**Kick-off: large-scale waterproof steering servo**

Our customers run 1/5 scale cars and build robot arms. Their steering servos stall against rocks, drown in puddles or strip their gears. We need a high-torque brushless RC servo that drops into the same mounts.

**Performance at 8.4 V**
- 180 degrees of travel on pulses of 0.5 to 2.5 ms
- 11.8 N m (120 kg cm) at stall; 600 degrees a second unloaded
- 3.9 N m held for as long as the user asks in 30 °C air; this is 16 kg on a 25 mm arm, the shortest in use
- Supply from 5.0 to 8.4 V; less torque and speed is accepted at the low end
- It must survive occasional full stalls and being driven to its end of travel.

**What it fits**
- Plate cut-out 60.5 x 30.5 mm. M4 screws in two rows 67.5 mm apart, either two per row at 18.5 mm or one on the centre line.
- No more than 45 mm deep below the plate's mounting face
- Output end 20 mm above that face, so existing linkages line up
- Existing arms: 15-tooth spline, 7.6 mm over the tips, sockets up to 5 mm deep, M3 screw
- 300 mm lead with a three-way JR plug at 2.54 mm pitch. The plug bears 3 A continuously.

**Environment**
- Mud, dust and immersion: IP68, which we test at 2 m for 30 minutes

**Mass**
- No more than 270 g

**Business**
- 1,500 a year, in lots of a few hundred
- Factory cost aim €95. Tools and moulds together must stay under €8,000, because the next version may change the case.
- Customers will open it to replace gears, so it must come apart with ordinary hand tools.

Processes and suppliers are open. Please come back with a layout, the load cases and a list of what still needs testing.

The designer's answer:

**What a stall does on a 25 mm arm**

I start from the worst case. At 11.8 N m a 25 mm arm pushes sideways with 11.8 / 0.025 = about 470 N, near the top of the spline. The same torque must leave the gear train through one pair of teeth. These two forces size the shaft, bearings and case. The rated 3.9 N m sizes the heat path.

At 8.4 V a motor of 3,850 rpm per volt idles at about 32,000 rpm. The output needs 600 degrees a second, or 100 rpm, so the reduction should be about 300:1. With 306:1 the motor turns at 30,600 rpm. At an estimated 76% efficiency, stall asks 11.8 / (306 x 0.76) = 0.051 N m of it, or about 20.5 A. The rated torque takes 6.8 A, which puts 6.8² x 0.17 ohm = 8 W into the winding. A motor 24 mm across and 23 mm long fits the body's width, standing upright at the end away from the output.

**Folding 306:1 into a 60 mm case**

Three meshes would save parts. But the body's width limits the last wheel to about 25 mm, which gives 13:40 teeth at module 0.6. The other two meshes would then need about 10:1 each, and a 12-tooth pinion of module 0.5 would drive a 60 mm wheel. So there are four meshes: 10:74, 15:55, 12:44 and 13:40, at modules 0.3, 0.4, 0.5 and 0.6.

In a straight row their centres add up to 12.6 + 14 + 14 + 15.9 = 56.5 mm, before the motor's and output wheel's radii. I fold the train onto two pins. The first and third gears share the centre pin. The second runs on an outer pin 14 mm away, almost above the motor shaft. A boss on the deck carries that pin over the motor pinion, and the second wheel is a cup that stands over the boss.

The last mesh carries 11.8 / 0.012 = 983 N. Over an 8.5 mm face that is 983 / (8.5 x 0.6) = 193 MPa before tooth form and load factors, and I estimate 800 MPa at the root with them. The last two meshes are therefore case-hardened 16MnCr5. The first and second wheels see only about 33 and 110 N, so they are 42CrMo4, bought toughened, with no heat treatment after cutting. Whether their softer flanks bear the contact pressure at stall isn't shown and has to be worked out; if not, they must be case-hardened 16MnCr5 too.

A hob cannot run out past a pinion that stands against its own larger wheel. I make the two separately and slide each wheel onto turned-down teeth of its pinion. The teeth carry the torque and retaining compound fills the play. No wheel is pressed onto its pinion, so the pinions' ground bores keep their size.

**Holding the output shaft upright**

A bearing wholly below the output gear would cost its full 6 mm of height. Instead a skirt 2.9 mm high hangs under the teeth, and the lower bearing sits partly inside the gear, on a hollow post of the deck. The upper bearing is in the top cover, 16.2 mm higher. With arm and tooth forces at their worst angle, the upper takes 470 x 25.7 / 16.2 + 1,046 x 4.15 / 16.2 = about 1,010 N, and the lower about 1,050 N. An ordinary caged 698 is rated near 900 N at rest. I specify full-complement 698s at 1,500 N, and the purchase order must name that figure.

The post is 7.98 mm across with a 4.2 mm bore. With 1,050 N acting 3 mm above its foot it sees about 68 MPa. Even doubled by the sharp corner at the foot, that is well under the 240 MPa or so at which 6061-T6 yields, but it is too much for long in a warm glass-filled nylon.

The bore lets a potentiometer under the deck reach a slot in the gear, so it reads the output itself, after all the backlash. A magnetic encoder would not wear, but it adds a magnet and a sensor chip. The cost aim favours the potentiometer. Its 220 degrees cover the 190 between the stops.

**A case that cools, seals and opens**

Die casting would be cheaper per piece, but tools for three case parts would go well past €8,000. I mill all three from 6061-T6 and anodise them black. The grommet's small mould is the only mould.

Six grooves, 1.6 mm wide and 1 mm deep, add roughly 2,800 mm² of cooling surface. They cut across the corners and open the screw holes there, so a thread can hold only in the solid bands above and below them. Four M2.5 screws therefore come from above and four from below, all outside the seals. Dowel sleeves round the upper four line up cover and deck and carry the gears' side forces.

Each case joint has a lip with a 0.8 mm O-ring in a groove 0.6 mm deep. The shaft turns in an 8 x 1 O-ring, squeezed 15% on a ground and nickel-plated land. The land is smaller than the bearing's bore, so the bearing passes over it without scratching it.

**Wires**

The D-shaped board lies beside the motor, held up against a ledge by two M2 screws. Phase wires and lead are soldered. The Hall sensor and potentiometer wires end in small plugs. No wire crosses a moving joint. The bridge steps the supply down, so holding the rated torque draws only about 1.2 A at 8.4 V. Stall draws 11 A, so the controller ends it after one second and keeps the lead under 3 A rms over any 15 seconds.

**Putting it together**

The pins are pressed into the deck and the potentiometer is screwed under it. Motor and board go in from below as one soldered group. From above come two shims, the first gear, the second gear, another shim, the output gear and last the third gear, whose wheel overlaps the output teeth. The top cover brings its bushes, seal and bearing with it. The bearings' inner rings slide, so four screws free the cover and the gears lift out by hand. The base closes last.

**Check against the brief**

- Stall torque and speed: met on paper, at 20.5 A and 30,600 rpm; to be tested. The current limit is trimmed on the test stand, up to 24 A for a stiff train.
- Holding 3.9 N m (16 kg at 25 mm): to be tested. I estimate a 45 K rise, so a case at 75 °C in 30 °C air. Bare metal that hot burns a finger in about a second, so the hot-surface sign, ISO 7010 W017, is laser-marked on top of the cover, and the instructions repeat it.
- Travel: met, 180 degrees, with stops 5 degrees beyond each end. The pulse range is set in firmware and is to be tested.
- Supply: to be tested from 5.0 to 8.4 V. The current limit falls with the voltage, to 8.8 N m at 6 V.
- Occasional stalls: to be tested. There is no clutch, and the flanks see an estimated 1,900 MPa, so full stalls are limited in number. How many the teeth bear has to be worked out before release, and compared with what customers call occasional.
- Driven to the end: missed. Outside the bearing bore only about 1.2 x 4 mm of aluminium meets the steel stop finger. At stall that is some 1,190 N and 250 MPa, close to yield, and a fast hit adds the rotor's inertia. In use the controller stops 5 degrees short of it, but the servo must also survive being driven there, so the cover needs steel stop blocks. Their size, and how the cover holds them, have to be worked out from a fast hit and then tested.
- Cut-out: the 59.5 x 29.5 mm body fits. The grommet stands 5.25 mm out, so the lead goes through first with the body tilted; to be tried.
- Screw pattern: met, with rows 67.5 mm apart in the ears: 5 mm holes at 18.5 mm, and one of 4.2 mm on the centre line.
- Depth: met, 40.5 mm of the 45 allowed. Output end: met, 20 mm above the face.
- Arms: met, with the tooth sizes and M3 screw they need. The spline has full depth over 5 mm, as much as the deepest socket, and runs out over 1 mm below. With 4.9 mm, the mouth of that socket would stand 0.1 mm into the run-out. The M3 thread is 7 mm deep.
- Lead and plug: met, 300 mm with a JR plug; the 3 A limit rests on firmware and is to be tested.
- IP68: to be tested. The weak places are the 0.48 mm wall outside the O-ring groove at the case ends, and the spot where the lower O-ring crosses the grommet. Mud may also wear the shaft's O-ring, which has to be tested in it.
- Mass: likely, but not shown. The pieces add up to about 239 g of the 270 allowed, and the lead adds a few grams; the board's components, grease and stop blocks aren't counted, so a whole servo has to be weighed. The 239 g alone miss my own goal of 212 g.
- Volume: milling, turning and hobbing suit 1,500 a year in lots.
- Cost and tooling: not costed, so neither the €95 nor the €8,000 is shown; both need quotes before release. One mould, bought toughened steel and the potentiometer serve them; milling the cases saves tools but costs more apiece.
- Opening for gears: met with hex keys for the output gear, changed together with its pressed-in lower bearing, and the three gears on pins. The motor pinion is missed as a part of its own: it is bonded to its shaft and has to be replaced with the motor, whose phase wires are soldered. So I propose to sell motor, board and lead as one soldered spare, which goes in with hex keys and a cross-head screwdriver. It comes with the silicone sealant that goes round the motor, and its current limit is set to 20.5 A, which gives a stiff train only 11.8 x 20.5 / 24 = 10 N m. When first powered, with the case closed, because the stops are in the cover, and the arm off, it creeps to both stops at 2 A, about a tenth of the stall torque, and sets its centre and ends from them; this is to be tested. Whether such a spare will do for our customers is still to be asked.

The model that follows doesn't yet have the stop blocks. We can't release the servo without them.

design.py (build123d, millimetres) builds the pieces and their assembly, and ends with product, the parts list, where each made piece names the folder of its shop programs. Its other words: bodies: what moves as one, the first standing still; joins: how the copies of a body hold; joints: a tree, each at 0 in the pose drawn; couples: gears, screws, belts and cables; cables: drawn only; order: each copy with the way it comes from, and how far; show: about six seconds of the product at work; yearly: how many are made in a year; spec: the ratings, loads, sizes and flows of such a product; drives: what moves each axis; tools: tool points with their payload. Part 1 of 2:

FILE: design.py
"""Large-case brushless servo: 120 kg cm, 180 degrees, 5.0 to 8.4 V."""
from math import acos, cos, pi, radians, sin, tan

from build123d import *


# Case
LENGTH, WIDTH, CORNER_R = 59.5, 29.5, 0.5
LOWER_SEAM, UPPER_SEAM, SHOULDER_Z, PLATEAU_Z, BOSS_Z = 5.2, 36.5, 52, 53, 54.5
OUTPUT_X = LENGTH / 2 - 14.5
SLOPE, RIM_CHAMFER, CHAMFER, LEAD_IN = 5.4, 0.4, 0.3, 0.3
FOOT_CHAMFER, FOOT_ANGLE, EDGE_BREAK = 0.3, 30, 0.2  # the facet at the slope's foot, and the rim of the closed ear holes
PLATEAU_R, PLATEAU_CORNER_X, PLATEAU_END_X = 13.25, -20.6, -23.6
BOSS_D, SHAFT_HOLE_D = 20.2, 8.3
EAR_SPAN, EAR_Z, EAR_T, EAR_R = 75.5, 40.5, 4, 2
EAR_TOP = EAR_Z + EAR_T
EAR_ROWS, EAR_PITCH, EAR_OPEN_D, EAR_SLOT, EAR_CLOSED_D = 67.5, 18.5, 5, 3, 4.2
EAR_LAND, EAR_RUNOUT_R = 2.1, 1  # the ears' chamfer runs out this far from the body
GROOVES, GROOVE_Z, GROOVE_W, GROOVE_PITCH, GROOVE_DEPTH = 6, 11.5, 1.6, 3.5, 1
GROOVE_TOP = GROOVE_Z + (GROOVES - 1) * GROOVE_PITCH + GROOVE_W
CORE_SIDE_X, CORE_END_Y = 22.8, 7.8  # where the grooves turn in across the corners

# Case screws, ISO 4762 M2.5: four from above, four from below
SCREW_X, SCREW_Y = 53.5, 23.5
SCREW_D, SCREW_PILOT_D, SCREW_CLEAR_D, COUNTERBORE_D = 2.5, 2.05, 2.7, 4.7
TOP_SEAT_Z, BOTTOM_SEAT_Z, TOP_SCREW_L, BOTTOM_SCREW_L = 42.7, 3.4, 12, 8
UPPER_PILOT_Z, LOWER_PILOT_Z = 23.3, 18.8

# Dowel sleeves round the top screws line up the cover's seats with the deck's, and carry the gears' side forces
SLEEVE_SEAT_D, SLEEVE_SEAT_DEPTH, SLEEVE_L, SLEEVE_CHAMFER = 3.5, 1.7, 3.3, 0.15
SLIP = 0.02  # comes off a sleeve or post that is fitted by hand

# Case joints: a lip with an O-ring round it
ROOM_R, LIP_R, WELL_R, LIP_H, LIP_END_X = 13, 12.92, 12.2, 1, 9
SEAL_CORD, SEAL_GROOVE_W, SEAL_GROOVE_DEPTH = 0.8, 1.1, 0.6
LIP_RECESS, LIP_CHAMFER, FLOOR_T, INSULATOR_R, INSULATOR_T = 1.2, 0.2, 1.1, 11.8, 0.2

# Gear train as (module, pinion teeth, wheel teeth, backlash) from the motor on; the backlash comes off the wheel
# The stall asks some 800 MPa of the last two meshes' roots and the rated torque 270, for case-hardened teeth that break at about 2,000
MESH_1, MESH_2, MESH_3, MESH_4 = (0.3, 10, 74, 0.06), (0.4, 15, 55, 0.04), (0.5, 12, 44, 0.05), (0.6, 13, 40, 0.03)
PRESSURE_ANGLE, SHIFT, PINION_ADDENDUM = 20, 0.5, 0.95


def centres(mesh):
    return mesh[0] * (mesh[1] + mesh[2]) / 2


def ratio(mesh):
    return mesh[2] / mesh[1]


def pinion_d(mesh):
    return mesh[0] * (mesh[1] + 2 * (PINION_ADDENDUM + SHIFT))


def wheel_d(mesh):
    return mesh[0] * (mesh[2] + 2 - 2 * SHIFT)


CENTRE_X = OUTPUT_X - centres(MESH_4)
OUTER_X = CENTRE_X - centres(MESH_2)
MOTOR_X = CENTRE_X - centres(MESH_1)

# Compound gears: each wheel slides on the turned-down teeth of its pinion, which carry the torque.
# Their ground tips centre it, and retaining compound fills the play, so the pinion's bore keeps its ground size.
BOND_PLAY, FLANK_PLAY = 0.02, 0.025
PROUD, TOOTH_CHAMFER = 0.2, 0.2  # a pinion stands proud of its wheel as the thrust face
FIRST_Z, FIRST_L, FIRST_WHEEL_T, FIRST_SEAT_D = 27.5, 4.9, 1.8, 6.5
SECOND_Z, SECOND_L, SECOND_SEAT_L, SECOND_SEAT_D = 36.7, 9.2, 4.4, 6.8
SECOND_WHEEL_Z, SECOND_WHEEL_T, CUP_D, HUB_D, HUB_H, NECK_D = 29.8, 2.4, 10.6, 12.6, 8.4, 9
THIRD_Z, THIRD_L, THIRD_WHEEL_T, THIRD_SEAT_D = 32.6, 13.3, 4.2, 8.5
DISH_D, SECOND_WEB_T, THIRD_WEB_T = 17.5, 1.4, 2.6  # inside their rims, these two wheels are dished down to a web
MOTOR_PINION_Z, MOTOR_PINION_L, MOTOR_TIP_D, MOTOR_FLAT = 26.4, 3.5, 1.5, 0.15  # on the shaft's flatted tip, with retaining compound

# Gear pins, pressed into the deck, and their bushes in the cover
# Teeth, bores and pins are packed with lithium grease with molybdenum disulphide
CENTRE_BORE_D, OUTER_BORE_D, CENTRE_PIN_L, OUTER_PIN_L, PIN_CHAMFER = 4, 3, 27, 18, 0.3
RUNNING_PLAY, PIN_GRIP, CENTRE_SEAT_DEPTH, OUTER_SEAT_DEPTH = 0.03, 0.02, 4, 4.5
CENTRE_SEAT_D, OUTER_SEAT_D = (d - RUNNING_PLAY - PIN_GRIP for d in (CENTRE_BORE_D, OUTER_BORE_D))
SHIM_D, SHIM_T = 6, 0.2  # picked from 0.1, 0.2 and 0.3 to leave each stack 0.1 of end float
BUSH_WALL, BUSH_GRIP, BUSH_L, FLANGE_W, FLANGE_T = 1, 0.03, 3.5, 1.75, 0.5  # pressed in, a bush keeps 0.015 round its pin, which doesn't turn
BUSH_SEAT_DEPTH, REAM_STOCK, REAM_SHORT = 3.7, 0.2, 0.5
PIN_SINK = PIN_CHAMFER - REAM_STOCK / 2  # a pin's chamfer stops on the end of its reamed seat

# Output gear, with the 15-tooth 7.6 mm spline of large-case servo arms, for sockets up to 5 deep, and their M3 screw
SHAFT_D, SPLINE_TOP = 8, 60.5
SPLINE_TEETH, SPLINE_ANGLE, SPLINE_D, SPLINE_ROOT_D, SPLINE_L, FLARE_H = 15, 60, 7.6, 6.4, 6, 0.8
SPLINE_ROOT_R, SPLINE_FULL_L, SPLINE_RUNOUT, SPLINE_RISE = 0.5, 5, 1, 0.8  # round roots and a short run-out
PLATING = 0.025  # the spline's tips and flanks are cut under by their nickel, and have the arm's sizes once plated
CUT_TIP_D, CUT_ROOT_D = SPLINE_D - 2 * PLATING, SPLINE_ROOT_D - 2 * PLATING / sin(radians(SPLINE_ANGLE / 2))
ARM_SCREW_D, ARM_THREAD_L, ARM_PILOT_D, ARM_PILOT_L = 3, 7, 2.5, 9
OUTPUT_Z, OUTPUT_T, SKIRT_D, SKIRT_H = 29.8, 8.5, 21.6, 2.9  # a skirt under the teeth holds the lower bearing far from the upper
COLLAR_D, RELIEF_D, RELIEF_H, RELIEF_R = 9, 17, 2.4, 0.5
KEY_W, KEY_L, KEY_DEPTH, KEY_LEAD_IN, BLADE_GRIP = 2, 5, 2.8, 0.4, 0.06  # the potentiometer's split blade springs into this slot
FINGER_R, FINGER_W, FINGER_TOP = 10.85, 4, 45.7  # stop finger, in one piece with the gear to bear the stall torque
FINGER_BLEND, FINGER_FOOT_R = 4.2, 0.5
TRAVEL, STOP_ANGLE, STOP_ROOM_R, STOP_CORNER_R = 90, 95, 12.6, 1.5

# Two full-complement ball bearings 698 as (bore, inner ring, outside, width), 16.2 apart
# A stall on a 25 mm arm, at its worst angle, puts 1,010 N on the upper and 1,050 N on the lower; each bears 1,500 N at rest
BEARING = (8, 11.5, 19, 6)
UPPER_BEARING_Z, RING_RELIEF_H, END_FLOAT = 46, 0.15, 0.1
BEARING_GRIP = 0.01  # the outer rings are pressed (M6); the inner rings slide (g6 on the journal), so cover and gear lift off by hand
JOURNAL_D, BEARING_SEAT_D = SHAFT_D - SLIP / 2, BEARING[2] - BEARING_GRIP
COVER_SEAT_TOP = UPPER_BEARING_Z + BEARING[3] + END_FLOAT

# The shaft seal lies between two walls, squeezed 15% on a hardened, ground and plated land that the bearing clears
SHAFT_SEAL_CORD, SEAL_LAND_D, GLAND_D, GLAND_W, GLAND_TOP = 1, 7.9, 9.65, 1.3, 54

# Inside of the top cover
LOW_CEILING, HIGH_CEILING, STOP_CEILING, HIGH_ROOM_END_X = 41.6, 46.5, 46, 11.2
FLUTE_X, FLUTE_L, FLUTE_Y, FLUTE_W, FLUTE_CEILING = -7.5, 26, 8.3, 7, 51.5  # hollows beside the rib that carries the bushes

# Deck of the middle case
DECK_Z, WELL_Z, OUTPUT_WELL_R, RECESS_Z, RECESS_R = 22, 29.3, 12.5, 27.3, 11.5
PIN_BOSS_D, PIN_BOSS_Z = 10, UPPER_SEAM
POST_D, POST_FOOT_D, POST_BORE_D = BEARING[0] - SLIP, 10, 4.2
POST_TOP = OUTPUT_Z + BEARING[3] - 0.3
PINION_ROOM_D, PINION_ROOM_Z = 6, 30.4
END_ROOM_X, END_ROOM_D = -17, 21  # the motor's pocket is open toward the end wall

# Motor and potentiometer, with their M2 screws
MOTOR_Z, MOTOR_D, MOTOR_L, MOTOR_POCKET_D, MOTOR_SHAFT_D, MOTOR_PCD = 24.6, 24, 23, 24.1, 2, 15
NOSE_D, NOSE_H, NOSE_POCKET_D = 19, 2.8, 19.4  # the motor's front cap stands beside the centre pin's seat
MOTOR_PILOT_D, MOTOR_PILOT_H, MOTOR_SEAT_Z, MOTOR_COUNTERBORE_D, MOTOR_SCREW_L = 5.98, 1, 27.1, 4.2, 6
M2, M2_PILOT_D, M2_CLEAR_D, SMALL_SCREW_L = 2, 1.6, 2.2, 5
POT_Z, POT_SIZE, POT_H, POT_EAR_T, POT_PITCH = 25.8, 12, 5, 1.5, 18
POT_PILOT_D, POT_PILOT_H, POT_SEAT_DEPTH, POT_SHAFT_D = 6, 1, 1.2, 4
POT_LUG_X, POT_LUG_PITCH, POT_LUG_H = 4, 2, 1.5

# Room of the electronics, and the board
BAY_R, BAY_X, BAY_CORNER_R = 12.25, -4.2, 3.2
UPPER_BAY_X, UPPER_BAY_END_X, UPPER_BAY_CORNER_R, POT_BAY_X = 0, 26, 9, 3
BOARD_Z, BOARD_T, BOARD_GAP, BOARD_MOTOR_R = 12, 1.6, 0.25, 12.6
LEDGE_Z = BOARD_Z + BOARD_T
BOARD_SCREWS, BOARD_THREAD_L, BOARD_PILOT_L = [(-0.8, -9.6), (-0.8, 9.6)], 4.5, 6
BOARD_NOTCH_X, BOARD_NOTCH_W, BOARD_NOTCH_Y = 17.5, 3.6, 9.3
LEAD_PADS = [(22.3, y) for y in (-2.7, 0, 2.7)]  # signal, plus, ground
PHASE_PADS = [(7.5, y) for y in (-4.6, 0, 4.6)]
LEAD_HOLE_D, PHASE_HOLE_D = 1.2, 1.2
HALL_SOCKET, HALL_WAYS, POT_SOCKET, POT_WAYS = (11, -9), 6, (12, 9.5), 3
SH_PITCH, SH_W, SH_H, SH_MATED_H, SH_BODY_OFFSET, SH_GRIP = 1, 2.9, 4.25, 6.3, 0.45, 0.04  # JST SH, top entry

# Grommet and lead; the grommet's neck is drawn as moulded, a little larger than its notch
WIRE_D, WEB_T, LEAD_Z, RIBBON_GRIP, GROMMET_SQUEEZE = 1.5, 0.5, 6.9, 0.05, 0.3
NOTCH_W, NOTCH_H = 6.2, 2 * (LEAD_Z - LOWER_SEAM)
GROMMET_SEAT_X, GROMMET_SEAT_W, GROMMET_SEAT_H, GROMMET_SEAT_R = 27.6, 9.6, 4.4, 1.2
GROMMET_FLANGE_W, GROMMET_FLANGE_H, GROMMET_FLANGE_T, GROMMET_HOOK = 7.6, 4.2, 1, 0.7
GROMMET_ROOT_W, GROMMET_ROOT_H, GROMMET_TIP_W, GROMMET_TIP_H, GROMMET_TIP_X = 7, 3.7, 6.1, 3.1, 35
PLUG_L, PLUG_W, PLUG_T, PLUG_PITCH = 14, 7.9, 2.7, 2.54  # JR servo plug
PLUG_AT, PLUG_TURN = (38.9, -4.6, PLUG_W / 2), -52
TIE_AT, TIE_TURN, TIE_W, TIE_H, TIE_D = (46.9, -34.6, 3.6), -8, 11.6, 5.9, 1.3

UP = (Align.CENTER, Align.CENTER, Align.MIN)
DOWN = (Align.CENTER, Align.CENTER, Align.MAX)
SCREW_PLACES = [(i * SCREW_X / 2, j * SCREW_Y / 2) for i in (-1, 1) for j in (-1, 1)]
MOTOR_SCREWS = [(MOTOR_X, j * MOTOR_PCD / 2) for j in (-1, 1)]
POT_SCREWS = [(OUTPUT_X, j * POT_PITCH / 2) for j in (-1, 1)]
PINS = [(CENTRE_X, CENTRE_BORE_D), (OUTER_X, OUTER_BORE_D)]


# Outlines

def level(z):
    return Plane.XY.offset(z)


def polar(r, angle):
    return r * cos(angle), r * sin(angle)


def oval(r):
    """The case's inner outline: round about the output, and alike at the motor end."""
    with BuildSketch() as sketch:
        SlotCenterToCenter(2 * OUTPUT_X, 2 * r)
    return sketch.sketch


def bay(x0, x1, r, corner_r):
    """A D shape, round at x1, with two rounded corners at x0."""
    with BuildSketch() as sketch:
        with BuildLine():
            Polyline((x1 - r, r), (x0, r), (x0, -r), (x1 - r, -r))
            ThreePointArc((x1 - r, -r), (x1, 0), (x1 - r, r))
        make_face()
        fillet(sketch.vertices().group_by(Axis.X)[0], corner_r)
    return sketch.sketch


def lower_bay():
    return bay(BAY_X, OUTPUT_X + BAY_R, BAY_R, BAY_CORNER_R)


def upper_bay():
    return bay(UPPER_BAY_X, UPPER_BAY_END_X, BAY_R, UPPER_BAY_CORNER_R)


def pot_bay():
    return bay(POT_BAY_X, UPPER_BAY_END_X, BAY_R, UPPER_BAY_CORNER_R)


def case_outline():
    with BuildSketch() as sketch:
        RectangleRounded(LENGTH, WIDTH, CORNER_R)
    return sketch.sketch


def core_outline():
    """What the cooling grooves leave standing."""
    x, y = LENGTH / 2 - GROOVE_DEPTH, WIDTH / 2 - GROOVE_DEPTH
    half = [(x, -CORE_END_Y), (x, CORE_END_Y), (CORE_SIDE_X, y), (-CORE_SIDE_X, y)]
    with BuildSketch() as sketch:
        Polygon(*half, *[(-u, -v) for u, v in half], align=None)
    return sketch.sketch


def plateau_outline():
    with BuildSketch() as sketch:
        with BuildLine():
            Line((PLATEAU_CORNER_X, -PLATEAU_R), (OUTPUT_X, -PLATEAU_R))
            ThreePointArc((OUTPUT_X, -PLATEAU_R), (OUTPUT_X + PLATEAU_R, 0), (OUTPUT_X, PLATEAU_R))
            Line((OUTPUT_X, PLATEAU_R), (PLATEAU_CORNER_X, PLATEAU_R))
            ThreePointArc((PLATEAU_CORNER_X, PLATEAU_R), (PLATEAU_END_X, 0), (PLATEAU_CORNER_X, -PLATEAU_R))
        make_face()
    return sketch.sketch


def ear_outline():
    with BuildSketch() as sketch:
        RectangleRounded(EAR_SPAN, WIDTH, EAR_R)
        with GridLocations(EAR_ROWS, EAR_PITCH, 2, 2):
            Circle(EAR_OPEN_D / 2, mode=Mode.SUBTRACT)
        with GridLocations(EAR_SPAN, EAR_PITCH, 2, 2):
            Rectangle(EAR_SPAN - EAR_ROWS, EAR_SLOT, mode=Mode.SUBTRACT)
    return sketch.sketch


def gear_well():
    """The well in the deck, a little wider round the output gear."""
    with BuildSketch() as sketch:
        add(oval(WELL_R))
        with Locations((OUTPUT_X, 0)):
            Circle(OUTPUT_WELL_R)
    return sketch.sketch


def high_room():
    with BuildSketch() as sketch:
        with Locations((HIGH_ROOM_END_X, 0)):
            SlotOverall(HIGH_ROOM_END_X + OUTPUT_X + ROOM_R, 2 * ROOM_R, align=(Align.MAX, Align.CENTER))
    return sketch.sketch


def flutes():
    with BuildSketch() as sketch:
        with Locations((FLUTE_X, 0)), GridLocations(0, 2 * FLUTE_Y, 1, 2):
            SlotOverall(FLUTE_L, FLUTE_W)
    return sketch.sketch


def stop_room():
    """The stop finger's way; its flanks meet the two flat ends at the stop angle."""
    apex = -FINGER_W / 2 / sin(radians(STOP_ANGLE))
    x, y = polar(WIDTH, radians(STOP_ANGLE))
    with BuildSketch() as sketch:
        with Locations((OUTPUT_X, 0)):
            Circle(STOP_ROOM_R)
            Polygon((apex, 0), (apex + x, -y), (WIDTH, -y), (WIDTH, y), (apex + x, y), align=None, mode=Mode.INTERSECT)
        fillet(sketch.vertices().group_by(Axis.X)[0], STOP_CORNER_R)
    return sketch.sketch


def finger_outline():
    """The output gear's collar, with the stop finger on +x."""
    with BuildSketch() as sketch:
        Rectangle(2 * FINGER_R, FINGER_W, align=(Align.MIN, Align.CENTER))
        Circle(FINGER_R, mode=Mode.INTERSECT)
        Circle(COLLAR_D / 2)
        fillet(sketch.vertices().filter_by_position(Axis.X, 1, COLLAR_D / 2), FINGER_BLEND)
        fillet(sketch.vertices().filter_by_position(Axis.X, FINGER_R - 1, FINGER_R - 0.1), EDGE_BREAK)
    return sketch.sketch


def grommet_seat():
    with BuildSketch() as sketch:
        with Locations((GROMMET_SEAT_X, 0)):
            RectangleRounded(GROMMET_SEAT_W / 2, GROMMET_SEAT_W, GROMMET_SEAT_R, align=(Align.MAX, Align.CENTER))
    return sketch.sketch


def involute(module, teeth, shift, r, backlash=0):
    """The angle from a tooth's middle to its flank, at a radius."""
    alpha, pitch_d = radians(PRESSURE_ANGLE), module * teeth
    roll = acos(min(1, pitch_d * cos(alpha) / (2 * r)))
    return (module * (pi / 2 + 2 * shift * tan(alpha)) - backlash) / pitch_d + tan(alpha) - alpha - tan(roll) + roll


def toothed(module, teeth, shift, tip_d, backlash=0, play=0):
    """An involute outline with round roots and a tooth on +x; play is added to its flanks and roots."""
    step, tip_r, root_r = 2 * pi / teeth, tip_d / 2, module * (teeth / 2 - 1.25 + shift) + play
    start_r = max(module * teeth / 2 * cos(radians(PRESSURE_ANGLE)), root_r + 0.3 * module)
    flank = [(r, involute(module, teeth, shift, r, backlash) + play / r) for r in (start_r, (start_r + tip_r) / 2, tip_r)]
    edges = []
    for middle in (k * step for k in range(teeth)):
        rise, fall = ([polar(r, middle + way * a) for r, a in flank] for way in (-1, 1))
        edges += [Edge.make_three_point_arc(*points) for points in (
            rise, (rise[-1], polar(tip_r, middle), fall[-1]), fall[::-1],
            (fall[0], polar(root_r, middle + step / 2), polar(start_r, middle + step - flank[0][1])))]
    return Face(Wire(edges))


def seat_teeth(mesh, seat_d):
    """A wheel's toothed bore, which slides on its pinion's seat."""
    return toothed(mesh[0], mesh[1], SHIFT, seat_d + BOND_PLAY, play=FLANK_PLAY)


def seat_mouth_d(mesh):
    """The countersink that leads a pinion into its wheel."""
    return mesh[0] * (mesh[1] - 2.5 + 2 * SHIFT) + 2 * LEAD_IN


def flatted(play=0):
    """The section of the motor's shaft at its tip."""
    with BuildSketch() as sketch:
        Circle((MOTOR_TIP_D + play) / 2)
        with Locations(((MOTOR_TIP_D + play) / 2 - MOTOR_FLAT, 0)):
            Rectangle(MOTOR_TIP_D, MOTOR_TIP_D, align=(Align.MIN, Align.CENTER), mode=Mode.SUBTRACT)
    return sketch.sketch


def turned(profile):
    """A solid of revolution about z from (radius, z) corners."""
    with BuildPart() as part:
        with BuildSketch(Plane.XZ):
            Polygon(*profile, align=None)
        revolve(axis=Axis.Z)
    return part.part


def drilled(d, depth):
    """A drilled hole down from z = 0, with its 118 degree point."""
    return turned([(0, 0), (0, -depth - d / 2 / tan(radians(59))), (d / 2, -depth), (d / 2, 0)])


def reamed(d, depth):
    """A blind reamed seat down from z = 0, with a lead-in and the flat-drilled end under it."""
    r, pilot_r = d / 2, (d - REAM_STOCK) / 2
    return turned([(0, 0), (0, -depth - REAM_SHORT), (pilot_r, -depth - REAM_SHORT), (pilot_r, -depth),
                   (r, -depth), (r, -LEAD_IN), (r + LEAD_IN, 0)])


def bush_seat_d(bore_d):
    return bore_d + 2 * BUSH_WALL


FLIP = Rot(180, 0, 0)


# Case

def make_top_cover():
    with BuildPart() as ears:
        with BuildSketch(level(EAR_Z)):
            add(ear_outline())
        extrude(amount=EAR_T)
        chamfer(ears.faces().sort_by(Axis.Z)[-1].edges(), CHAMFER)
        with Locations((0, 0, EAR_Z)), GridLocations(0, WIDTH - 2 * CHAMFER, 1, 2):
            Box(LENGTH + 2 * EAR_LAND, 2 * CHAMFER, EAR_T, align=UP)
        with Locations((0, 0, EAR_TOP)):
            with GridLocations(LENGTH + 2 * EAR_LAND, WIDTH + 2 * (EAR_RUNOUT_R - CHAMFER), 2, 2):
                Cone(0, EAR_RUNOUT_R, EAR_RUNOUT_R, align=DOWN, mode=Mode.SUBTRACT)
            with GridLocations(EAR_ROWS, 0, 2, 1):
                CounterSinkHole(EAR_CLOSED_D / 2, EAR_CLOSED_D / 2 + EDGE_BREAK, counter_sink_angle=90)
    bush_seats = [(x, reamed(bush_seat_d(bore_d), BUSH_SEAT_DEPTH)) for x, bore_d in PINS]
    sleeve_seat = reamed(SLEEVE_SEAT_D, SLEEVE_SEAT_DEPTH)
    seat_r, hole_r, relief_top = BEARING_SEAT_D / 2, SHAFT_HOLE_D / 2, COVER_SEAT_TOP + RING_RELIEF_H
    shaft_way = turned([
        (0, LOW_CEILING), (seat_r + LEAD_IN, LOW_CEILING), (seat_r, LOW_CEILING + LEAD_IN), (seat_r, COVER_SEAT_TOP),
        (RELIEF_D / 2, COVER_SEAT_TOP), (RELIEF_D / 2, relief_top), (hole_r, relief_top), (hole_r, GLAND_TOP - GLAND_W),
        (GLAND_D / 2, GLAND_TOP - GLAND_W), (GLAND_D / 2, GLAND_TOP), (hole_r, GLAND_TOP), (hole_r, BOSS_Z), (0, BOSS_Z)])
    foot_z = SHOULDER_Z - SLOPE - FOOT_CHAMFER
    with BuildPart() as cover:
        # Body, sloped at the motor end
        with BuildSketch(Plane.XZ):
            Polygon((-LENGTH / 2, UPPER_SEAM), (LENGTH / 2, UPPER_SEAM), (LENGTH / 2, SHOULDER_Z),
                    (SLOPE - LENGTH / 2, SHOULDER_Z), (-LENGTH / 2, SHOULDER_Z - SLOPE), align=None)
        extrude(amount=WIDTH / 2, both=True)
        rim = cover.edges().filter_by_position(Axis.Z, SHOULDER_Z - SLOPE + 1, SHOULDER_Z)
        chamfer(rim - rim.filter_by(Axis.Y).sort_by(Axis.X)[:1], RIM_CHAMFER)
        with BuildSketch(Plane.XZ), Locations((-LENGTH / 2, foot_z)):
            Polygon((0, 0), (SLOPE * tan(radians(FOOT_ANGLE)), SLOPE), (0, SLOPE), align=None)
        extrude(amount=WIDTH / 2, both=True, mode=Mode.SUBTRACT)
        with BuildSketch(level(UPPER_SEAM)):
            add(case_outline())
        extrude(amount=SHOULDER_Z - UPPER_SEAM, mode=Mode.INTERSECT)
        # Plateau and output boss
        with BuildSketch(level(SHOULDER_Z)):
            add(plateau_outline())
        extrude(amount=PLATEAU_Z - SHOULDER_Z)
        chamfer(cover.faces().sort_by(Axis.Z)[-1].edges(), CHAMFER)
        with Locations((OUTPUT_X, 0, PLATEAU_Z)):
            Cylinder(BOSS_D / 2, BOSS_Z - PLATEAU_Z, align=UP)
        chamfer(cover.faces().sort_by(Axis.Z)[-1].edges(), CHAMFER)
        add(ears.part)
        with Locations(level(SHOULDER_Z)), Locations(*SCREW_PLACES):
            CounterBoreHole(SCREW_CLEAR_D / 2, COUNTERBORE_D / 2, SHOULDER_Z - TOP_SEAT_Z)
        # Gear room, stop room, and the seats of bearing, seal, bushes and sleeves
        for outline, ceiling in ((oval(ROOM_R), LOW_CEILING), (high_room(), HIGH_CEILING),
                                 (flutes(), FLUTE_CEILING), (stop_room(), STOP_CEILING)):
            with BuildSketch(level(UPPER_SEAM)):
                add(outline)
            extrude(amount=ceiling - UPPER_SEAM, mode=Mode.SUBTRACT)
        with Locations((OUTPUT_X, 0)):
            add(shaft_way, mode=Mode.SUBTRACT)
        for x, bush_seat in bush_seats:
            with Locations(Pos(x, 0, HIGH_CEILING) * FLIP):
                add(bush_seat, mode=Mode.SUBTRACT)
        with Locations(*[Pos(x, y, UPPER_SEAM) * FLIP for x, y in SCREW_PLACES]):
            add(sleeve_seat, mode=Mode.SUBTRACT)
    return cover.part


def make_middle_case():
    upper_pilot, lower_pilot = drilled(SCREW_PILOT_D, UPPER_SEAM - UPPER_PILOT_Z), drilled(SCREW_PILOT_D, LOWER_PILOT_Z - LOWER_SEAM)
    board_pilot, sleeve_seat = drilled(M2_PILOT_D, BOARD_PILOT_L), reamed(SLEEVE_SEAT_D, SLEEVE_SEAT_DEPTH)
    centre_seat, outer_seat = reamed(CENTRE_SEAT_D, CENTRE_SEAT_DEPTH), reamed(OUTER_SEAT_D, OUTER_SEAT_DEPTH)
    pinion_room, pot_seat = reamed(PINION_ROOM_D, PINION_ROOM_Z - MOTOR_Z - REAM_SHORT), reamed(POT_PILOT_D, POT_SEAT_DEPTH)
    post = turned([(0, WELL_Z), (POST_FOOT_D / 2, WELL_Z), (POST_FOOT_D / 2, OUTPUT_Z), (POST_D / 2, OUTPUT_Z),
                   (POST_D / 2, POST_TOP - LEAD_IN), (POST_D / 2 - LEAD_IN, POST_TOP), (0, POST_TOP)])
    with BuildPart() as case:
        with BuildSketch(level(LOWER_SEAM)):
            add(case_outline())
        extrude(amount=UPPER_SEAM - LOWER_SEAM)
        # Cooling grooves
        with BuildSketch(*[level(GROOVE_Z + k * GROOVE_PITCH) for k in range(GROOVES)]):
            Rectangle(LENGTH + 2, WIDTH + 2)
            add(core_outline(), mode=Mode.SUBTRACT)
        extrude(amount=GROOVE_W, mode=Mode.SUBTRACT)
        # Screw holes: tapped in the two solid bands, their pilots run on through two fins
        with Locations(*SCREW_PLACES):
            with Locations((0, 0, UPPER_SEAM)):
                add(upper_pilot, mode=Mode.SUBTRACT)
                add(sleeve_seat, mode=Mode.SUBTRACT)
                Cylinder(SCREW_D / 2, UPPER_SEAM - GROOVE_TOP, align=DOWN, mode=Mode.SUBTRACT)
            with Locations(Pos(0, 0, LOWER_SEAM) * FLIP):
                add(lower_pilot, mode=Mode.SUBTRACT)
                Cylinder(SCREW_D / 2, GROOVE_Z - LOWER_SEAM, align=DOWN, mode=Mode.SUBTRACT)
        # Seal groove, lip and gear well
        with BuildSketch(level(UPPER_SEAM)):
            add(oval(LIP_R + SEAL_GROOVE_W))
            add(oval(LIP_R), mode=Mode.SUBTRACT)
        extrude(amount=-SEAL_GROOVE_DEPTH, mode=Mode.SUBTRACT)
        with BuildSketch(level(UPPER_SEAM)):
            add(oval(LIP_R))
        extrude(amount=LIP_H)
        chamfer(case.faces().sort_by(Axis.Z)[-1].edges(), LIP_CHAMFER)
        with Locations((LIP_END_X, 0, UPPER_SEAM)):
            Box(LENGTH, WIDTH, LIP_H, align=(Align.MIN, Align.CENTER, Align.MIN), mode=Mode.SUBTRACT)
        with BuildSketch(level(WELL_Z)):
            add(gear_well())
        extrude(amount=UPPER_SEAM + LIP_H - WELL_Z, mode=Mode.SUBTRACT)
        # Bearing post, boss of the outer pin over the motor pinion, recess of the first wheel
        with Locations((OUTPUT_X, 0)):
            add(post)
            Hole(POST_BORE_D / 2)
        with Locations((OUTER_X, 0, WELL_Z)):
            Cylinder(PIN_BOSS_D / 2, PIN_BOSS_Z - WELL_Z, align=UP)
        with Locations((CENTRE_X, 0, RECESS_Z)):
            Cylinder(RECESS_R, PIN_BOSS_Z - RECESS_Z, align=UP, mode=Mode.SUBTRACT)
            add(centre_seat, mode=Mode.SUBTRACT)
        with Locations((OUTER_X, 0, PIN_BOSS_Z)):
            add(outer_seat, mode=Mode.SUBTRACT)
        # From below: recess for the bottom cover's lip, motor pocket, bays of board and potentiometer
        for outline, ceiling in ((oval(ROOM_R), LOWER_SEAM + LIP_RECESS), (lower_bay(), LEDGE_Z), (upper_bay(), DECK_Z),
                                 (pot_bay(), POT_Z), (grommet_seat(), LOWER_SEAM + GROMMET_SEAT_H)):
            with BuildSketch(level(LOWER_SEAM)):
                add(outline)
            extrude(amount=ceiling - LOWER_SEAM, mode=Mode.SUBTRACT)
        for x, d, ceiling in ((MOTOR_X, MOTOR_POCKET_D, DECK_Z), (MOTOR_X, NOSE_POCKET_D, MOTOR_Z), (END_ROOM_X, END_ROOM_D, MOTOR_Z)):
            with Locations((x, 0, LOWER_SEAM)):
                Cylinder(d / 2, ceiling - LOWER_SEAM, align=UP, mode=Mode.SUBTRACT)
        with Locations(Pos(MOTOR_X, 0, MOTOR_Z) * FLIP):
            add(pinion_room, mode=Mode.SUBTRACT)
        with Locations(Pos(OUTPUT_X, 0, POT_Z) * FLIP):
            add(pot_seat, mode=Mode.SUBTRACT)
        with Locations(level(WELL_Z)):
            with Locations(*MOTOR_SCREWS):
                CounterBoreHole(M2_CLEAR_D / 2, MOTOR_COUNTERBORE_D / 2, WELL_Z - MOTOR_SEAT_Z, WELL_Z - MOTOR_Z)
            with Locations(*POT_SCREWS):
                Hole(M2 / 2, WELL_Z - POT_Z)
        with Locations(*[Pos(x, y, LEDGE_Z) * FLIP for x, y in BOARD_SCREWS]):
            add(board_pilot, mode=Mode.SUBTRACT)
            Cylinder(M2 / 2, BOARD_THREAD_L, align=DOWN, mode=Mode.SUBTRACT)
        # Notch of the grommet
        with Locations((LENGTH / 2, 0, LOWER_SEAM)):
            Box(2 * (LENGTH / 2 - GROMMET_SEAT_X), NOTCH_W, NOTCH_H, align=UP, mode=Mode.SUBTRACT)
    return case.part


def make_bottom_cover():
    with BuildPart() as cover:
        with BuildSketch():
            add(case_outline())
        extrude(amount=LOWER_SEAM)
        chamfer(cover.faces().sort_by(Axis.Z)[0].edges(), CHAMFER)
        # Seal groove, lip with the grommet's gap at both ends so that it fits either way round, hollow, counterbores
        with BuildSketch(level(LOWER_SEAM)):
            add(oval(LIP_R + SEAL_GROOVE_W))
            add(oval(LIP_R), mode=Mode.SUBTRACT)
        extrude(amount=-SEAL_GROOVE_DEPTH, mode=Mode.SUBTRACT)
        with BuildSketch(level(LOWER_SEAM)):
            add(oval(LIP_R))
        extrude(amount=LIP_H)
        chamfer(cover.faces().sort_by(Axis.Z)[-1].edges(), LIP_CHAMFER)
        with Locations((0, 0, LOWER_SEAM)), GridLocations(LENGTH, 0, 2, 1):
            Box(WIDTH / 2, GROMMET_SEAT_W, LIP_H, align=UP, mode=Mode.SUBTRACT)
        with BuildSketch(level(FLOOR_T)):
            add(oval(WELL_R))
        extrude(amount=LOWER_SEAM + LIP_H - FLOOR_T, mode=Mode.SUBTRACT)
        with Locations(*[Pos(x, y, 0) * FLIP for x, y in SCREW_PLACES]):
            CounterBoreHole(SCREW_CLEAR_D / 2, COUNTERBORE_D / 2, BOTTOM_SEAT_Z)
    return cover.part


def make_insulator():
    """Self-adhesive film on the bottom cover's floor."""
    with BuildPart() as film:
        with BuildSketch():
            add(oval(INSULATOR_R))
        extrude(amount=INSULATOR_T)
    return film.part


def ribbon():
    """The section of the lead: three wires and their webs."""
    with BuildSketch() as sketch:
        Rectangle(2 * WIRE_D, WEB_T)
        with GridLocations(WIRE_D, 0, 3, 1):
            Circle((WIRE_D - RIBBON_GRIP) / 2)
    return sketch.sketch


def make_grommet():
    """Along x from the case's end face; the lead runs through its middle."""
    wall = LENGTH / 2 - GROMMET_SEAT_X
    with BuildPart() as grommet:
        with BuildSketch(Plane.YZ.offset(GROMMET_FLANGE_T)):
            RectangleRounded(GROMMET_ROOT_W, GROMMET_ROOT_H, CORNER_R)
        with BuildSketch(Plane.YZ.offset(GROMMET_TIP_X - LENGTH / 2)):
            RectangleRounded(GROMMET_TIP_W, GROMMET_TIP_H, CORNER_R)
        loft()
        with BuildSketch(Plane.YZ):
            RectangleRounded(GROMMET_FLANGE_W, GROMMET_FLANGE_H, CORNER_R)
        extrude(amount=GROMMET_FLANGE_T)
        # Neck and inner flange
        with BuildSketch(Plane.YZ):
            Rectangle(NOTCH_W + GROMMET_SQUEEZE, NOTCH_H + GROMMET_SQUEEZE)
        extrude(amount=-wall)
        with BuildSketch(Plane.YZ.offset(-wall)), Locations((0, GROMMET_HOOK / 2)):
            Rectangle(GROMMET_FLANGE_W, NOTCH_H + GROMMET_SQUEEZE + GROMMET_HOOK)
        extrude(amount=-GROMMET_FLANGE_T)
        with BuildSketch(Plane.YZ):
            add(ribbon())
        extrude(amount=GROMMET_TIP_X, both=True, mode=Mode.SUBTRACT)
    return grommet.part


# Gear train but for the spline

def pinion_profile(mesh, length, seat_d=0, seat_l=0):
    """A pinion blank from its bore outward; the seat for its wheel is at z = 0."""
    r, c = pinion_d(mesh) / 2, TOOTH_CHAMFER
    foot = [(seat_d / 2 - c, 0), (seat_d / 2, c), (seat_d / 2, seat_l), (r, seat_l)] if seat_l else [(r - c, 0), (r, c)]
    return foot + [(r, length - c), (r - c, length)]


def pinion(mesh, length, bore, seat_d=0, seat_l=0):
    blank = turned([(0, 0), *pinion_profile(mesh, length, seat_d, seat_l), (0, length)])
    teeth = toothed(mesh[0], mesh[1], SHIFT, pinion_d(mesh) + PROUD / 2)
    with BuildPart() as part:
        add(blank)
        extrude(teeth, amount=length, mode=Mode.INTERSECT)
        extrude(bore, amount=length, mode=Mode.SUBTRACT)
    return part.part


def toothed_disc(mesh, thickness):
    """A wheel's teeth, chamfered at both ends so that they slide into mesh."""
    r, c = wheel_d(mesh) / 2, TOOTH_CHAMFER
    blank = turned([(0, 0), (r - c, 0), (r, c), (r, thickness - c), (r - c, thickness), (0, thickness)])
    teeth = toothed(mesh[0], mesh[2], -SHIFT, wheel_d(mesh) + PROUD / 2, mesh[3])
    with BuildPart() as part:
        add(blank)
        extrude(teeth, amount=thickness, mode=Mode.INTERSECT)
    return part.part


def wheel(mesh, thickness, web_t, seat_mesh, seat_d):
    """Its pinion enters from +z."""
    disc, mouth_r = toothed_disc(mesh, thickness), seat_mouth_d(seat_mesh) / 2
    with BuildPart() as part:
        add(disc)
        extrude(seat_teeth(seat_mesh, seat_d), amount=thickness, mode=Mode.SUBTRACT)
        with Locations((0, 0, web_t)):
            Cylinder(DISH_D / 2, thickness, align=UP, mode=Mode.SUBTRACT)
            Cone(0, mouth_r, mouth_r, align=DOWN, mode=Mode.SUBTRACT)
    return part.part


def make_motor_pinion():
    return pinion(MESH_1, MOTOR_PINION_L, flatted(BOND_PLAY))


def make_first_pinion():
    return pinion(MESH_2, FIRST_L, Circle(CENTRE_BORE_D / 2), FIRST_SEAT_D, FIRST_WHEEL_T + PROUD)


def make_second_pinion():
    return pinion(MESH_3, SECOND_L, Circle(OUTER_BORE_D / 2), SECOND_SEAT_D, SECOND_SEAT_L)


def make_third_pinion():
    return pinion(MESH_4, THIRD_L, Circle(CENTRE_BORE_D / 2), THIRD_SEAT_D, THIRD_WEB_T + PROUD)


def make_first_wheel():
    return wheel(MESH_1, FIRST_WHEEL_T, FIRST_WHEEL_T, MESH_2, FIRST_SEAT_D)


def make_third_wheel():
    return wheel(MESH_3, THIRD_WHEEL_T, THIRD_WEB_T, MESH_4, THIRD_SEAT_D)


SECOND_WHEEL_H = SECOND_Z + SECOND_SEAT_L - SECOND_WHEEL_Z
CUP_DEPTH = SECOND_Z + PROUD - SECOND_WHEEL_Z


def make_second_wheel():
    """A cup with a tall hub, which stands over the deck's pin boss."""
    disc, mouth_r = toothed_disc(MESH_2, SECOND_WHEEL_T), seat_mouth_d(MESH_3) / 2
    with BuildPart() as part:
        add(disc)
        Cylinder(HUB_D / 2, HUB_H, align=UP)
        Cylinder(NECK_D / 2, SECOND_WHEEL_H, align=UP)
        Cylinder(CUP_D / 2, CUP_DEPTH, align=UP, mode=Mode.SUBTRACT)
        Cylinder(DISH_D / 2, SECOND_WHEEL_T - SECOND_WEB_T, align=UP, mode=Mode.SUBTRACT)
        extrude(seat_teeth(MESH_3, SECOND_SEAT_D), amount=SECOND_WHEEL_H, mode=Mode.SUBTRACT)
        with Locations((0, 0, SECOND_WHEEL_H)):
            Cone(0, mouth_r, mouth_r, align=DOWN, mode=Mode.SUBTRACT)
    return part.part


# Heights on the output gear, from the skirt's end
OUTPUT_H, COLLAR_H, FINGER_H = SPLINE_TOP - OUTPUT_Z, UPPER_BEARING_Z - OUTPUT_Z, FINGER_TOP - OUTPUT_Z
SPLINE_FOOT, FLARE_TOP, LAND_TOP = OUTPUT_H - SPLINE_FULL_L, OUTPUT_H - SPLINE_L + FLARE_H, OUTPUT_H - SPLINE_L
KEY_Z, WHEEL_TOP, JOURNAL_TOP = BEARING[3] + RELIEF_H, SKIRT_H + OUTPUT_T, COLLAR_H + BEARING[3]


def spline_flute():
    """One flute of the spline, which runs out toward the journal."""
    half = radians(SPLINE_ANGLE / 2)
    apex, height = CUT_ROOT_D / 2 + SPLINE_ROOT_R - SPLINE_ROOT_R / sin(half), 3 * SPLINE_ROOT_R
    with BuildSketch() as section:
        Polygon((apex, 0), (apex + height, -height * tan(half)), (apex + height, height * tan(half)), align=None)
        fillet(section.vertices().sort_by(Axis.X)[0], SPLINE_ROOT_R)
    with BuildPart() as flute:
        for z, rise in ((OUTPUT_H + 1, 0), (SPLINE_FOOT, 0), (SPLINE_FOOT - SPLINE_RUNOUT, SPLINE_RISE)):
            with BuildSketch(level(z)), Locations((rise, 0)):
                add(section.sketch)
        loft(ruled=True)
    return flute.part


def face_at(part, z):
    return part.faces().filter_by_position(Axis.Z, z - 0.01, z + 0.01)[0]


def key_slot():
    with BuildSketch() as sketch:
        SlotOverall(KEY_L, KEY_W)
    return sketch.sketch


def make_output_gear():
    seat_r, flute, pilot = BEARING_SEAT_D / 2, spline_flute(), drilled(ARM_PILOT_D, ARM_PILOT_L)
    disc = toothed_disc(MESH_4, OUTPUT_T)
    shaft = turned([(0, FINGER_H), (COLLAR_D / 2, FINGER_H), (COLLAR_D / 2, COLLAR_H), (JOURNAL_D / 2, COLLAR_H),
                    (JOURNAL_D / 2, JOURNAL_TOP), (SEAL_LAND_D / 2, JOURNAL_TOP + LEAD_IN), (SEAL_LAND_D / 2, LAND_TOP),
                    (CUT_TIP_D / 2, FLARE_TOP), (CUT_TIP_D / 2, OUTPUT_H - CHAMFER), (CUT_TIP_D / 2 - CHAMFER, OUTPUT_H), (0, OUTPUT_H)])
    seat = turned([(0, 0), (seat_r + LEAD_IN, 0), (seat_r, LEAD_IN), (seat_r, BEARING[3]),
                   (RELIEF_D / 2, BEARING[3]), (RELIEF_D / 2, KEY_Z), (0, KEY_Z)])
    with BuildPart() as gear:
        Cylinder(SKIRT_D / 2, SKIRT_H, align=UP)
        with Locations((0, 0, SKIRT_H)):
            add(disc)
        with BuildSketch(level(WHEEL_TOP)):
            add(finger_outline())
        extrude(amount=FINGER_H - WHEEL_TOP)
        fillet(face_at(gear, WHEEL_TOP).inner_wires()[0].edges(), FINGER_FOOT_R)
        add(shaft)
        with PolarLocations(0, SPLINE_TEETH):
            add(flute, mode=Mode.SUBTRACT)
        with Locations((0, 0, OUTPUT_H)):
            add(pilot, mode=Mode.SUBTRACT)
            CounterSinkHole(ARM_SCREW_D / 2, ARM_SCREW_D / 2 + CHAMFER, ARM_THREAD_L, 90)
        # Bearing seat and key slot
        add(seat, mode=Mode.SUBTRACT)
        with BuildSketch(level(KEY_Z)):
            add(key_slot())
        extrude(amount=KEY_DEPTH, mode=Mode.SUBTRACT)
        chamfer(face_at(gear, KEY_Z).inner_wires()[0].edges(), KEY_LEAD_IN)
        fillet(face_at(gear, KEY_Z).outer_wire().edges(), RELIEF_R)
    return gear.part


def pin(d, length):
    with BuildPart() as part:
        Cylinder(d / 2, length, align=UP)
        chamfer(part.edges().filter_by(GeomType.CIRCLE), PIN_CHAMFER)
    return part.part


def make_centre_pin():
    return pin(CENTRE_BORE_D - RUNNING_PLAY, CENTRE_PIN_L)


def make_outer_pin():
    return pin(OUTER_BORE_D - RUNNING_PLAY, OUTER_PIN_L)


def bush(bore_d):
    """The flange stands on z = 0, the shank points down."""
    with BuildPart() as part:
        Cylinder((bush_seat_d(bore_d) + BUSH_GRIP) / 2, BUSH_L, align=DOWN)
        chamfer(part.edges().sort_by(Axis.Z)[0], LEAD_IN)
        Cylinder(bore_d / 2 + FLANGE_W, FLANGE_T, align=UP)
        with Locations((0, 0, FLANGE_T)):
            CounterSinkHole(bore_d / 2, bore_d / 2 + LEAD_IN, counter_sink_angle=90)
    return part.part


def make_centre_bush():
    return bush(CENTRE_BORE_D)


def make_outer_bush():
    return bush(OUTER_BORE_D)


def make_dowel_sleeve():
    with BuildPart() as sleeve:
        Cylinder((SLEEVE_SEAT_D - SLIP) / 2, SLEEVE_L, align=UP)
        chamfer(sleeve.edges().filter_by(GeomType.CIRCLE), SLEEVE_CHAMFER)
        Hole(SCREW_CLEAR_D / 2)
    return sleeve.part


# Board

def board_outline():
    with BuildSketch() as sketch:
        add(bay(BAY_X + BOARD_GAP, OUTPUT_X + BAY_R - BOARD_GAP, BAY_R - BOARD_GAP, BAY_CORNER_R - BOARD_GAP))
        with Locations((MOTOR_X, 0)):
            Circle(BOARD_MOTOR_R, mode=Mode.SUBTRACT)
        with Locations((BOARD_NOTCH_X, BOARD_NOTCH_Y)):
            RectangleRounded(BOARD_NOTCH_W, BAY_R, 1, align=(Align.CENTER, Align.MIN), mode=Mode.SUBTRACT)
    return sketch.sketch


def make_board():
    with BuildPart() as board:
        with BuildSketch():
            add(board_outline())
            for places, d in ((BOARD_SCREWS, M2_CLEAR_D), (LEAD_PADS, LEAD_HOLE_D), (PHASE_PADS, PHASE_HOLE_D)):
                with Locations(*places):
                    Circle(d / 2, mode=Mode.SUBTRACT)
        extrude(amount=BOARD_T)
    return board.part


# Bought parts

def ring(bore_d, outer_d, height):
    with BuildPart() as part:
        Cylinder(outer_d / 2, height, align=UP)
        Hole(bore_d / 2)
    return part.part


def make_inner_ring():
    return ring(BEARING[0], BEARING[1], BEARING[3])


def make_outer_ring():
    """The outer ring with its balls, which stand back from its faces."""
    _, inner_d, outer_d, width = BEARING
    r0, r1, r2, back = inner_d / 2 + 0.05, outer_d / 2 - 1.2, outer_d / 2, 0.3
    return turned([(r0, back), (r1, back), (r1, 0), (r2, 0), (r2, width), (r1, width), (r1, width - back), (r0, width - back)])


def cap_screw(d, length, head_d, key):
    """ISO 4762."""
    with BuildPart() as screw:
        Cylinder(head_d / 2, d, align=UP)
        Cylinder(d / 2, length, align=DOWN)
        ends = screw.edges().filter_by(GeomType.CIRCLE).sort_by(Axis.Z)
        chamfer([ends[0], ends[-1]], d / 10)
        with BuildSketch(level(d)):
            RegularPolygon(key / 2, 6, major_radius=False)
        extrude(amount=-0.55 * d, mode=Mode.SUBTRACT)
    return screw.part


def make_small_screw():
    """ISO 7045 M2."""
    with BuildPart() as screw:
        Cylinder(2, 1.6, align=UP)
        fillet(screw.edges().sort_by(Axis.Z)[-1], 0.8)
        Cylinder(M2 / 2, SMALL_SCREW_L, align=DOWN)
        with BuildSketch(level(1.6)):
            Rectangle(2, 0.5)
            Rectangle(0.5, 2)
        extrude(amount=-0.9, mode=Mode.SUBTRACT)
    return screw.part


def make_shaft_seal():
    with BuildPart() as seal:
        Torus((SHAFT_D + SHAFT_SEAL_CORD) / 2, SHAFT_SEAL_CORD / 2)
    return seal.part


def make_case_seal():
    """An O-ring 45 x 0.8, as it lies stretched round a lip."""
    r = LIP_R + SEAL_CORD / 2
    with BuildPart() as seal:
        with BuildSketch(Plane.YZ), Locations((r, 0)):
            Circle(SEAL_CORD / 2)
        sweep(path=oval(r).face().outer_wire())
    return seal.part


ROTOR_D, ROTOR_L, ROTOR_Z, AIR_GAP = 10, 14, -18.5, 0.3


def make_motor_stator():
    """Sleeve, stator, end caps and Hall board; the front face lies on z = 0."""
    with BuildPart() as motor:
        with Locations((0, 0, -NOSE_H)):
            Cylinder(MOTOR_D / 2, MOTOR_L - NOSE_H, align=DOWN)
        chamfer(motor.edges().filter_by(GeomType.CIRCLE), 0.5)
        Cylinder(NOSE_D / 2, NOSE_H, align=DOWN)
        Cylinder(MOTOR_PILOT_D / 2, MOTOR_PILOT_H, align=UP)
        with Locations((0, 0, ROTOR_Z - AIR_GAP)):
            Cylinder(ROTOR_D / 2 + AIR_GAP, ROTOR_L + 2 * AIR_GAP, align=UP, mode=Mode.SUBTRACT)
        Hole(MOTOR_SHAFT_D / 2 + 0.03)
        with GridLocations(0, MOTOR_PCD, 1, 2):
            Cylinder(M2 / 2, 2 * M2, align=DOWN, mode=Mode.SUBTRACT)
    return motor.part


def make_motor_rotor():
    with BuildPart() as rotor:
        with Locations((0, 0, ROTOR_Z)):
            Cylinder(ROTOR_D / 2, ROTOR_L, align=UP)
        with Locations((0, 0, AIR_GAP - MOTOR_L)):
            Cylinder(MOTOR_SHAFT_D / 2, MOTOR_PINION_Z - MOTOR_Z + MOTOR_L - AIR_GAP, align=UP)
        with BuildSketch(level(MOTOR_PINION_Z - MOTOR_Z)):
            add(flatted())
        extrude(amount=MOTOR_PINION_L)
        chamfer(rotor.faces().sort_by(Axis.Z)[-1].edges(), TOOTH_CHAMFER / 2)
    return rotor.part


WIPER_D, WIPER_Z, WIPER_T, SLIT_W, SLIT_L, BLADE_GAP = 9, -3.2, 1.5, 0.6, 9, 0.3


def make_pot_body():
    """The flange's upper face lies on z = 0."""
    with BuildPart() as pot:
        with BuildSketch():
            RectangleRounded(POT_SIZE, POT_SIZE, 1.5)
        extrude(amount=-POT_H)
        with BuildSketch():
            SlotCenterToCenter(POT_PITCH, 5, rotation=90)
            with GridLocations(0, POT_PITCH, 1, 2):
                Circle(M2_CLEAR_D / 2, mode=Mode.SUBTRACT)
        extrude(amount=-POT_EAR_T)
        Cylinder(POT_PILOT_D / 2 - 0.02, POT_PILOT_H, align=UP)
        with Locations((POT_LUG_X, 0, -POT_H)), GridLocations(0, POT_LUG_PITCH, 1, 3):
            Box(0.4, 1.2, POT_LUG_H, align=DOWN)
        with Locations((0, 0, WIPER_Z - 0.05)):
            Cylinder(WIPER_D / 2 + 0.2, WIPER_T + 0.1, align=UP, mode=Mode.SUBTRACT)
            Cylinder(POT_SHAFT_D / 2 + 0.02, POT_H + POT_PILOT_H, align=UP, mode=Mode.SUBTRACT)
    return pot.part

def make_pot_shaft():
    blade_z = OUTPUT_Z + KEY_Z - POT_Z - BLADE_GAP
    with BuildPart() as shaft:
        with Locations((0, 0, WIPER_Z)):
            Cylinder(WIPER_D / 2, WIPER_T, align=UP)
            Cylinder(POT_SHAFT_D / 2, blade_z - WIPER_Z, align=UP)
        with BuildSketch(level(blade_z)):
            Circle(POT_SHAFT_D / 2)
            Rectangle(POT_SHAFT_D + 1, KEY_W + BLADE_GRIP, mode=Mode.INTERSECT)
        extrude(amount=KEY_DEPTH)
        chamfer(shaft.faces().sort_by(Axis.Z)[-1].edges(), LEAD_IN)
        with Locations((0, 0, blade_z + KEY_DEPTH)):
            Box(POT_SHAFT_D + 1, SLIT_W, SLIT_L, align=DOWN, mode=Mode.SUBTRACT)
    return shaft.part


def sh_key(ways, play=0):
    """The section of a JST SH plug, with its two keying ribs."""
    length = (ways + 0.8) * SH_PITCH
    with BuildSketch() as sketch:
        Rectangle(length + play, 1.7 + play)
        with Locations((0, 1)), GridLocations(length - 0.5, 0, 2, 1):
            Rectangle(0.5 + play, 0.4 + play)
    return sketch.sketch


def sh_socket(ways):
    with BuildPart() as socket:
        Box((ways + 2) * SH_PITCH, SH_W, SH_H, align=UP)
        with BuildSketch(level(SH_H)):
            add(sh_key(ways, -SH_GRIP))
        extrude(amount=-3, mode=Mode.SUBTRACT)
    return socket.part


def sh_plug(ways):
    with BuildPart() as plug:
        with BuildSketch(level(SH_H)):
            add(sh_key(ways))
        extrude(amount=-2.9)
        with Locations((0, 0, SH_H)):
            Box((ways + 1) * SH_PITCH, SH_W - 0.1, SH_MATED_H - SH_H, align=UP)
    return plug.part


def make_servo_plug():
    """Standing on edge, along x from its mating face."""
    with BuildPart() as plug:
        Box(PLUG_L, PLUG_T, PLUG_W, align=(Align.MIN, Align.CENTER, Align.CENTER))
        chamfer(plug.edges().filter_by(Axis.X).group_by(Axis.Y)[-1], 0.6)
        with Locations(*[(0, 0, k * PLUG_PITCH) for k in (-1, 0, 1)]):
            Box(PLUG_L, 1, 1, mode=Mode.SUBTRACT)
            with Locations((0.4 * PLUG_L, -PLUG_T / 2, 0)):
                Box(3, 0.8, 1.5, mode=Mode.SUBTRACT)
    return plug.part


# Places

def tooth_turn(teeth, direction):
    """The turn that points a gap of a gear along a direction."""
    return direction + 180 / teeth


def meshed(teeth, direction, mate_teeth, mate_turn):
    """The turn of a gear whose mate lies along a direction, and stands at mate_turn."""
    return (tooth_turn(teeth, direction) - (mate_turn - direction - 180) * mate_teeth / teeth) % (360 / teeth)


THIRD_TURN = meshed(MESH_4[1], 0, MESH_4[2], 0)
SECOND_TURN = meshed(MESH_3[1], 0, MESH_3[2], THIRD_TURN)
FIRST_TURN = meshed(MESH_2[1], 180, MESH_2[2], SECOND_TURN)
ROTOR_TURN = meshed(MESH_1[1], 0, MESH_1[2], FIRST_TURN)
SHAFT_SEAL_Z = GLAND_TOP - GLAND_W / 2
SEAL_RISE = SEAL_GROOVE_DEPTH / 2

if __name__ == "__main__":
    sleeve, case_seal, small_screw = make_dowel_sleeve(), make_case_seal(), make_small_screw()
    inner_ring, outer_ring, centre_shim = make_inner_ring(), make_outer_ring(), ring(CENTRE_BORE_D, SHIM_D, SHIM_T)
    top_screw, bottom_screw = cap_screw(SCREW_D, TOP_SCREW_L, 4.5, 2), cap_screw(SCREW_D, BOTTOM_SCREW_L, 4.5, 2)
    motor_screw = cap_screw(M2, MOTOR_SCREW_L, 3.8, 1.5)
    assembly = Compound(children=[
        Location((0, 0, 0)) * make_middle_case(),  # Middle case-1
        Location((0, 0, 0)) * make_top_cover(),  # Top cover-1
        Location((0, 0, 0)) * make_bottom_cover(),  # Bottom cover-1
        Location((OUTPUT_X, 0, OUTPUT_Z)) * make_output_gear(),  # Output gear-1
        Location((OUTPUT_X, 0, OUTPUT_Z)) * inner_ring,  # Lower bearing inner ring-1
        Location((OUTPUT_X, 0, OUTPUT_Z)) * outer_ring,  # Lower bearing outer ring-1
        Location((OUTPUT_X, 0, UPPER_BEARING_Z)) * inner_ring,  # Upper bearing inner ring-1
        Location((OUTPUT_X, 0, UPPER_BEARING_Z)) * outer_ring,  # Upper bearing outer ring-1
        Location((OUTPUT_X, 0, SHAFT_SEAL_Z)) * make_shaft_seal(),  # Shaft seal-1
        Location((CENTRE_X, 0, THIRD_Z + THIRD_L), (0, 0, THIRD_TURN)) * FLIP * make_third_pinion(),  # Third pinion-1
        Location((CENTRE_X, 0, THIRD_Z + THIRD_L - PROUD), (0, 0, THIRD_TURN)) * FLIP * make_third_wheel(),  # Third wheel-1
        Location((OUTER_X, 0, SECOND_Z), (0, 0, SECOND_TURN)) * make_second_pinion(),  # Second pinion-1
        Location((OUTER_X, 0, SECOND_WHEEL_Z), (0, 0, SECOND_TURN)) * make_second_wheel(),  # Second wheel-1
        Location((CENTRE_X, 0, FIRST_Z), (0, 0, FIRST_TURN)) * make_first_pinion(),  # First pinion-1
        Location((CENTRE_X, 0, FIRST_Z + PROUD), (0, 0, FIRST_TURN)) * make_first_wheel(),  # First wheel-1
        Location((MOTOR_X, 0, MOTOR_PINION_Z), (0, 0, ROTOR_TURN)) * make_motor_pinion(),  # Motor pinion-1
        Location((CENTRE_X, 0, RECESS_Z - CENTRE_SEAT_DEPTH - PIN_SINK)) * make_centre_pin(),  # Centre pin-1
        Location((OUTER_X, 0, PIN_BOSS_Z - OUTER_SEAT_DEPTH - PIN_SINK)) * make_outer_pin(),  # Outer pin-1
        Location((CENTRE_X, 0, HIGH_CEILING)) * FLIP * make_centre_bush(),  # Centre bush-1
        Location((OUTER_X, 0, HIGH_CEILING)) * FLIP * make_outer_bush(),  # Outer bush-1
        *[Location((CENTRE_X, 0, z)) * centre_shim for z in (RECESS_Z, FIRST_Z + FIRST_L)],  # Centre shim
        Location((OUTER_X, 0, PIN_BOSS_Z)) * ring(OUTER_BORE_D, SHIM_D, SHIM_T),  # Outer shim-1
        Location((MOTOR_X, 0, MOTOR_Z)) * make_motor_stator(),  # Motor stator-1
        Location((MOTOR_X, 0, MOTOR_Z), (0, 0, ROTOR_TURN)) * make_motor_rotor(),  # Motor rotor-1
        *[Location((x, y, MOTOR_SEAT_Z)) * motor_screw for x, y in MOTOR_SCREWS],  # Motor screw
        Location((OUTPUT_X, 0, POT_Z)) * make_pot_body(),  # Potentiometer body-1
        Location((OUTPUT_X, 0, POT_Z)) * make_pot_shaft(),  # Potentiometer shaft-1
        *[Location((x, y, POT_Z - POT_EAR_T)) * FLIP * small_screw for x, y in POT_SCREWS],  # Small screw
        Location((0, 0, BOARD_Z)) * make_board(),  # Board-1
        *[Location((x, y, BOARD_Z)) * FLIP * small_screw for x, y in BOARD_SCREWS],  # Small screw
        Location((*HALL_SOCKET, BOARD_Z)) * FLIP * sh_socket(HALL_WAYS),  # Hall socket-1
        Location((*HALL_SOCKET, BOARD_Z)) * FLIP * sh_plug(HALL_WAYS),  # Hall plug-1
        Location((*POT_SOCKET, BOARD_Z), (0, 0, 180)) * FLIP * sh_socket(POT_WAYS),  # Potentiometer socket-1
        Location((*POT_SOCKET, BOARD_Z), (0, 0, 180)) * FLIP * sh_plug(POT_WAYS),  # Potentiometer plug-1
        Location((LENGTH / 2, 0, LEAD_Z)) * make_grommet(),  # Grommet-1
        Location((0, 0, FLOOR_T)) * make_insulator(),  # Insulator-1
        *[Location((0, 0, z - SEAL_RISE)) * case_seal for z in (UPPER_SEAM, LOWER_SEAM)],  # Case seal
        *[Location((x, y, UPPER_SEAM - SLEEVE_SEAT_DEPTH)) * sleeve for x, y in SCREW_PLACES],  # Dowel sleeve
        *[Location((x, y, TOP_SEAT_Z)) * top_screw for x, y in SCREW_PLACES],  # Top screw
        *[Location((x, y, BOTTOM_SEAT_Z)) * FLIP * bottom_screw for x, y in SCREW_PLACES],  # Bottom screw
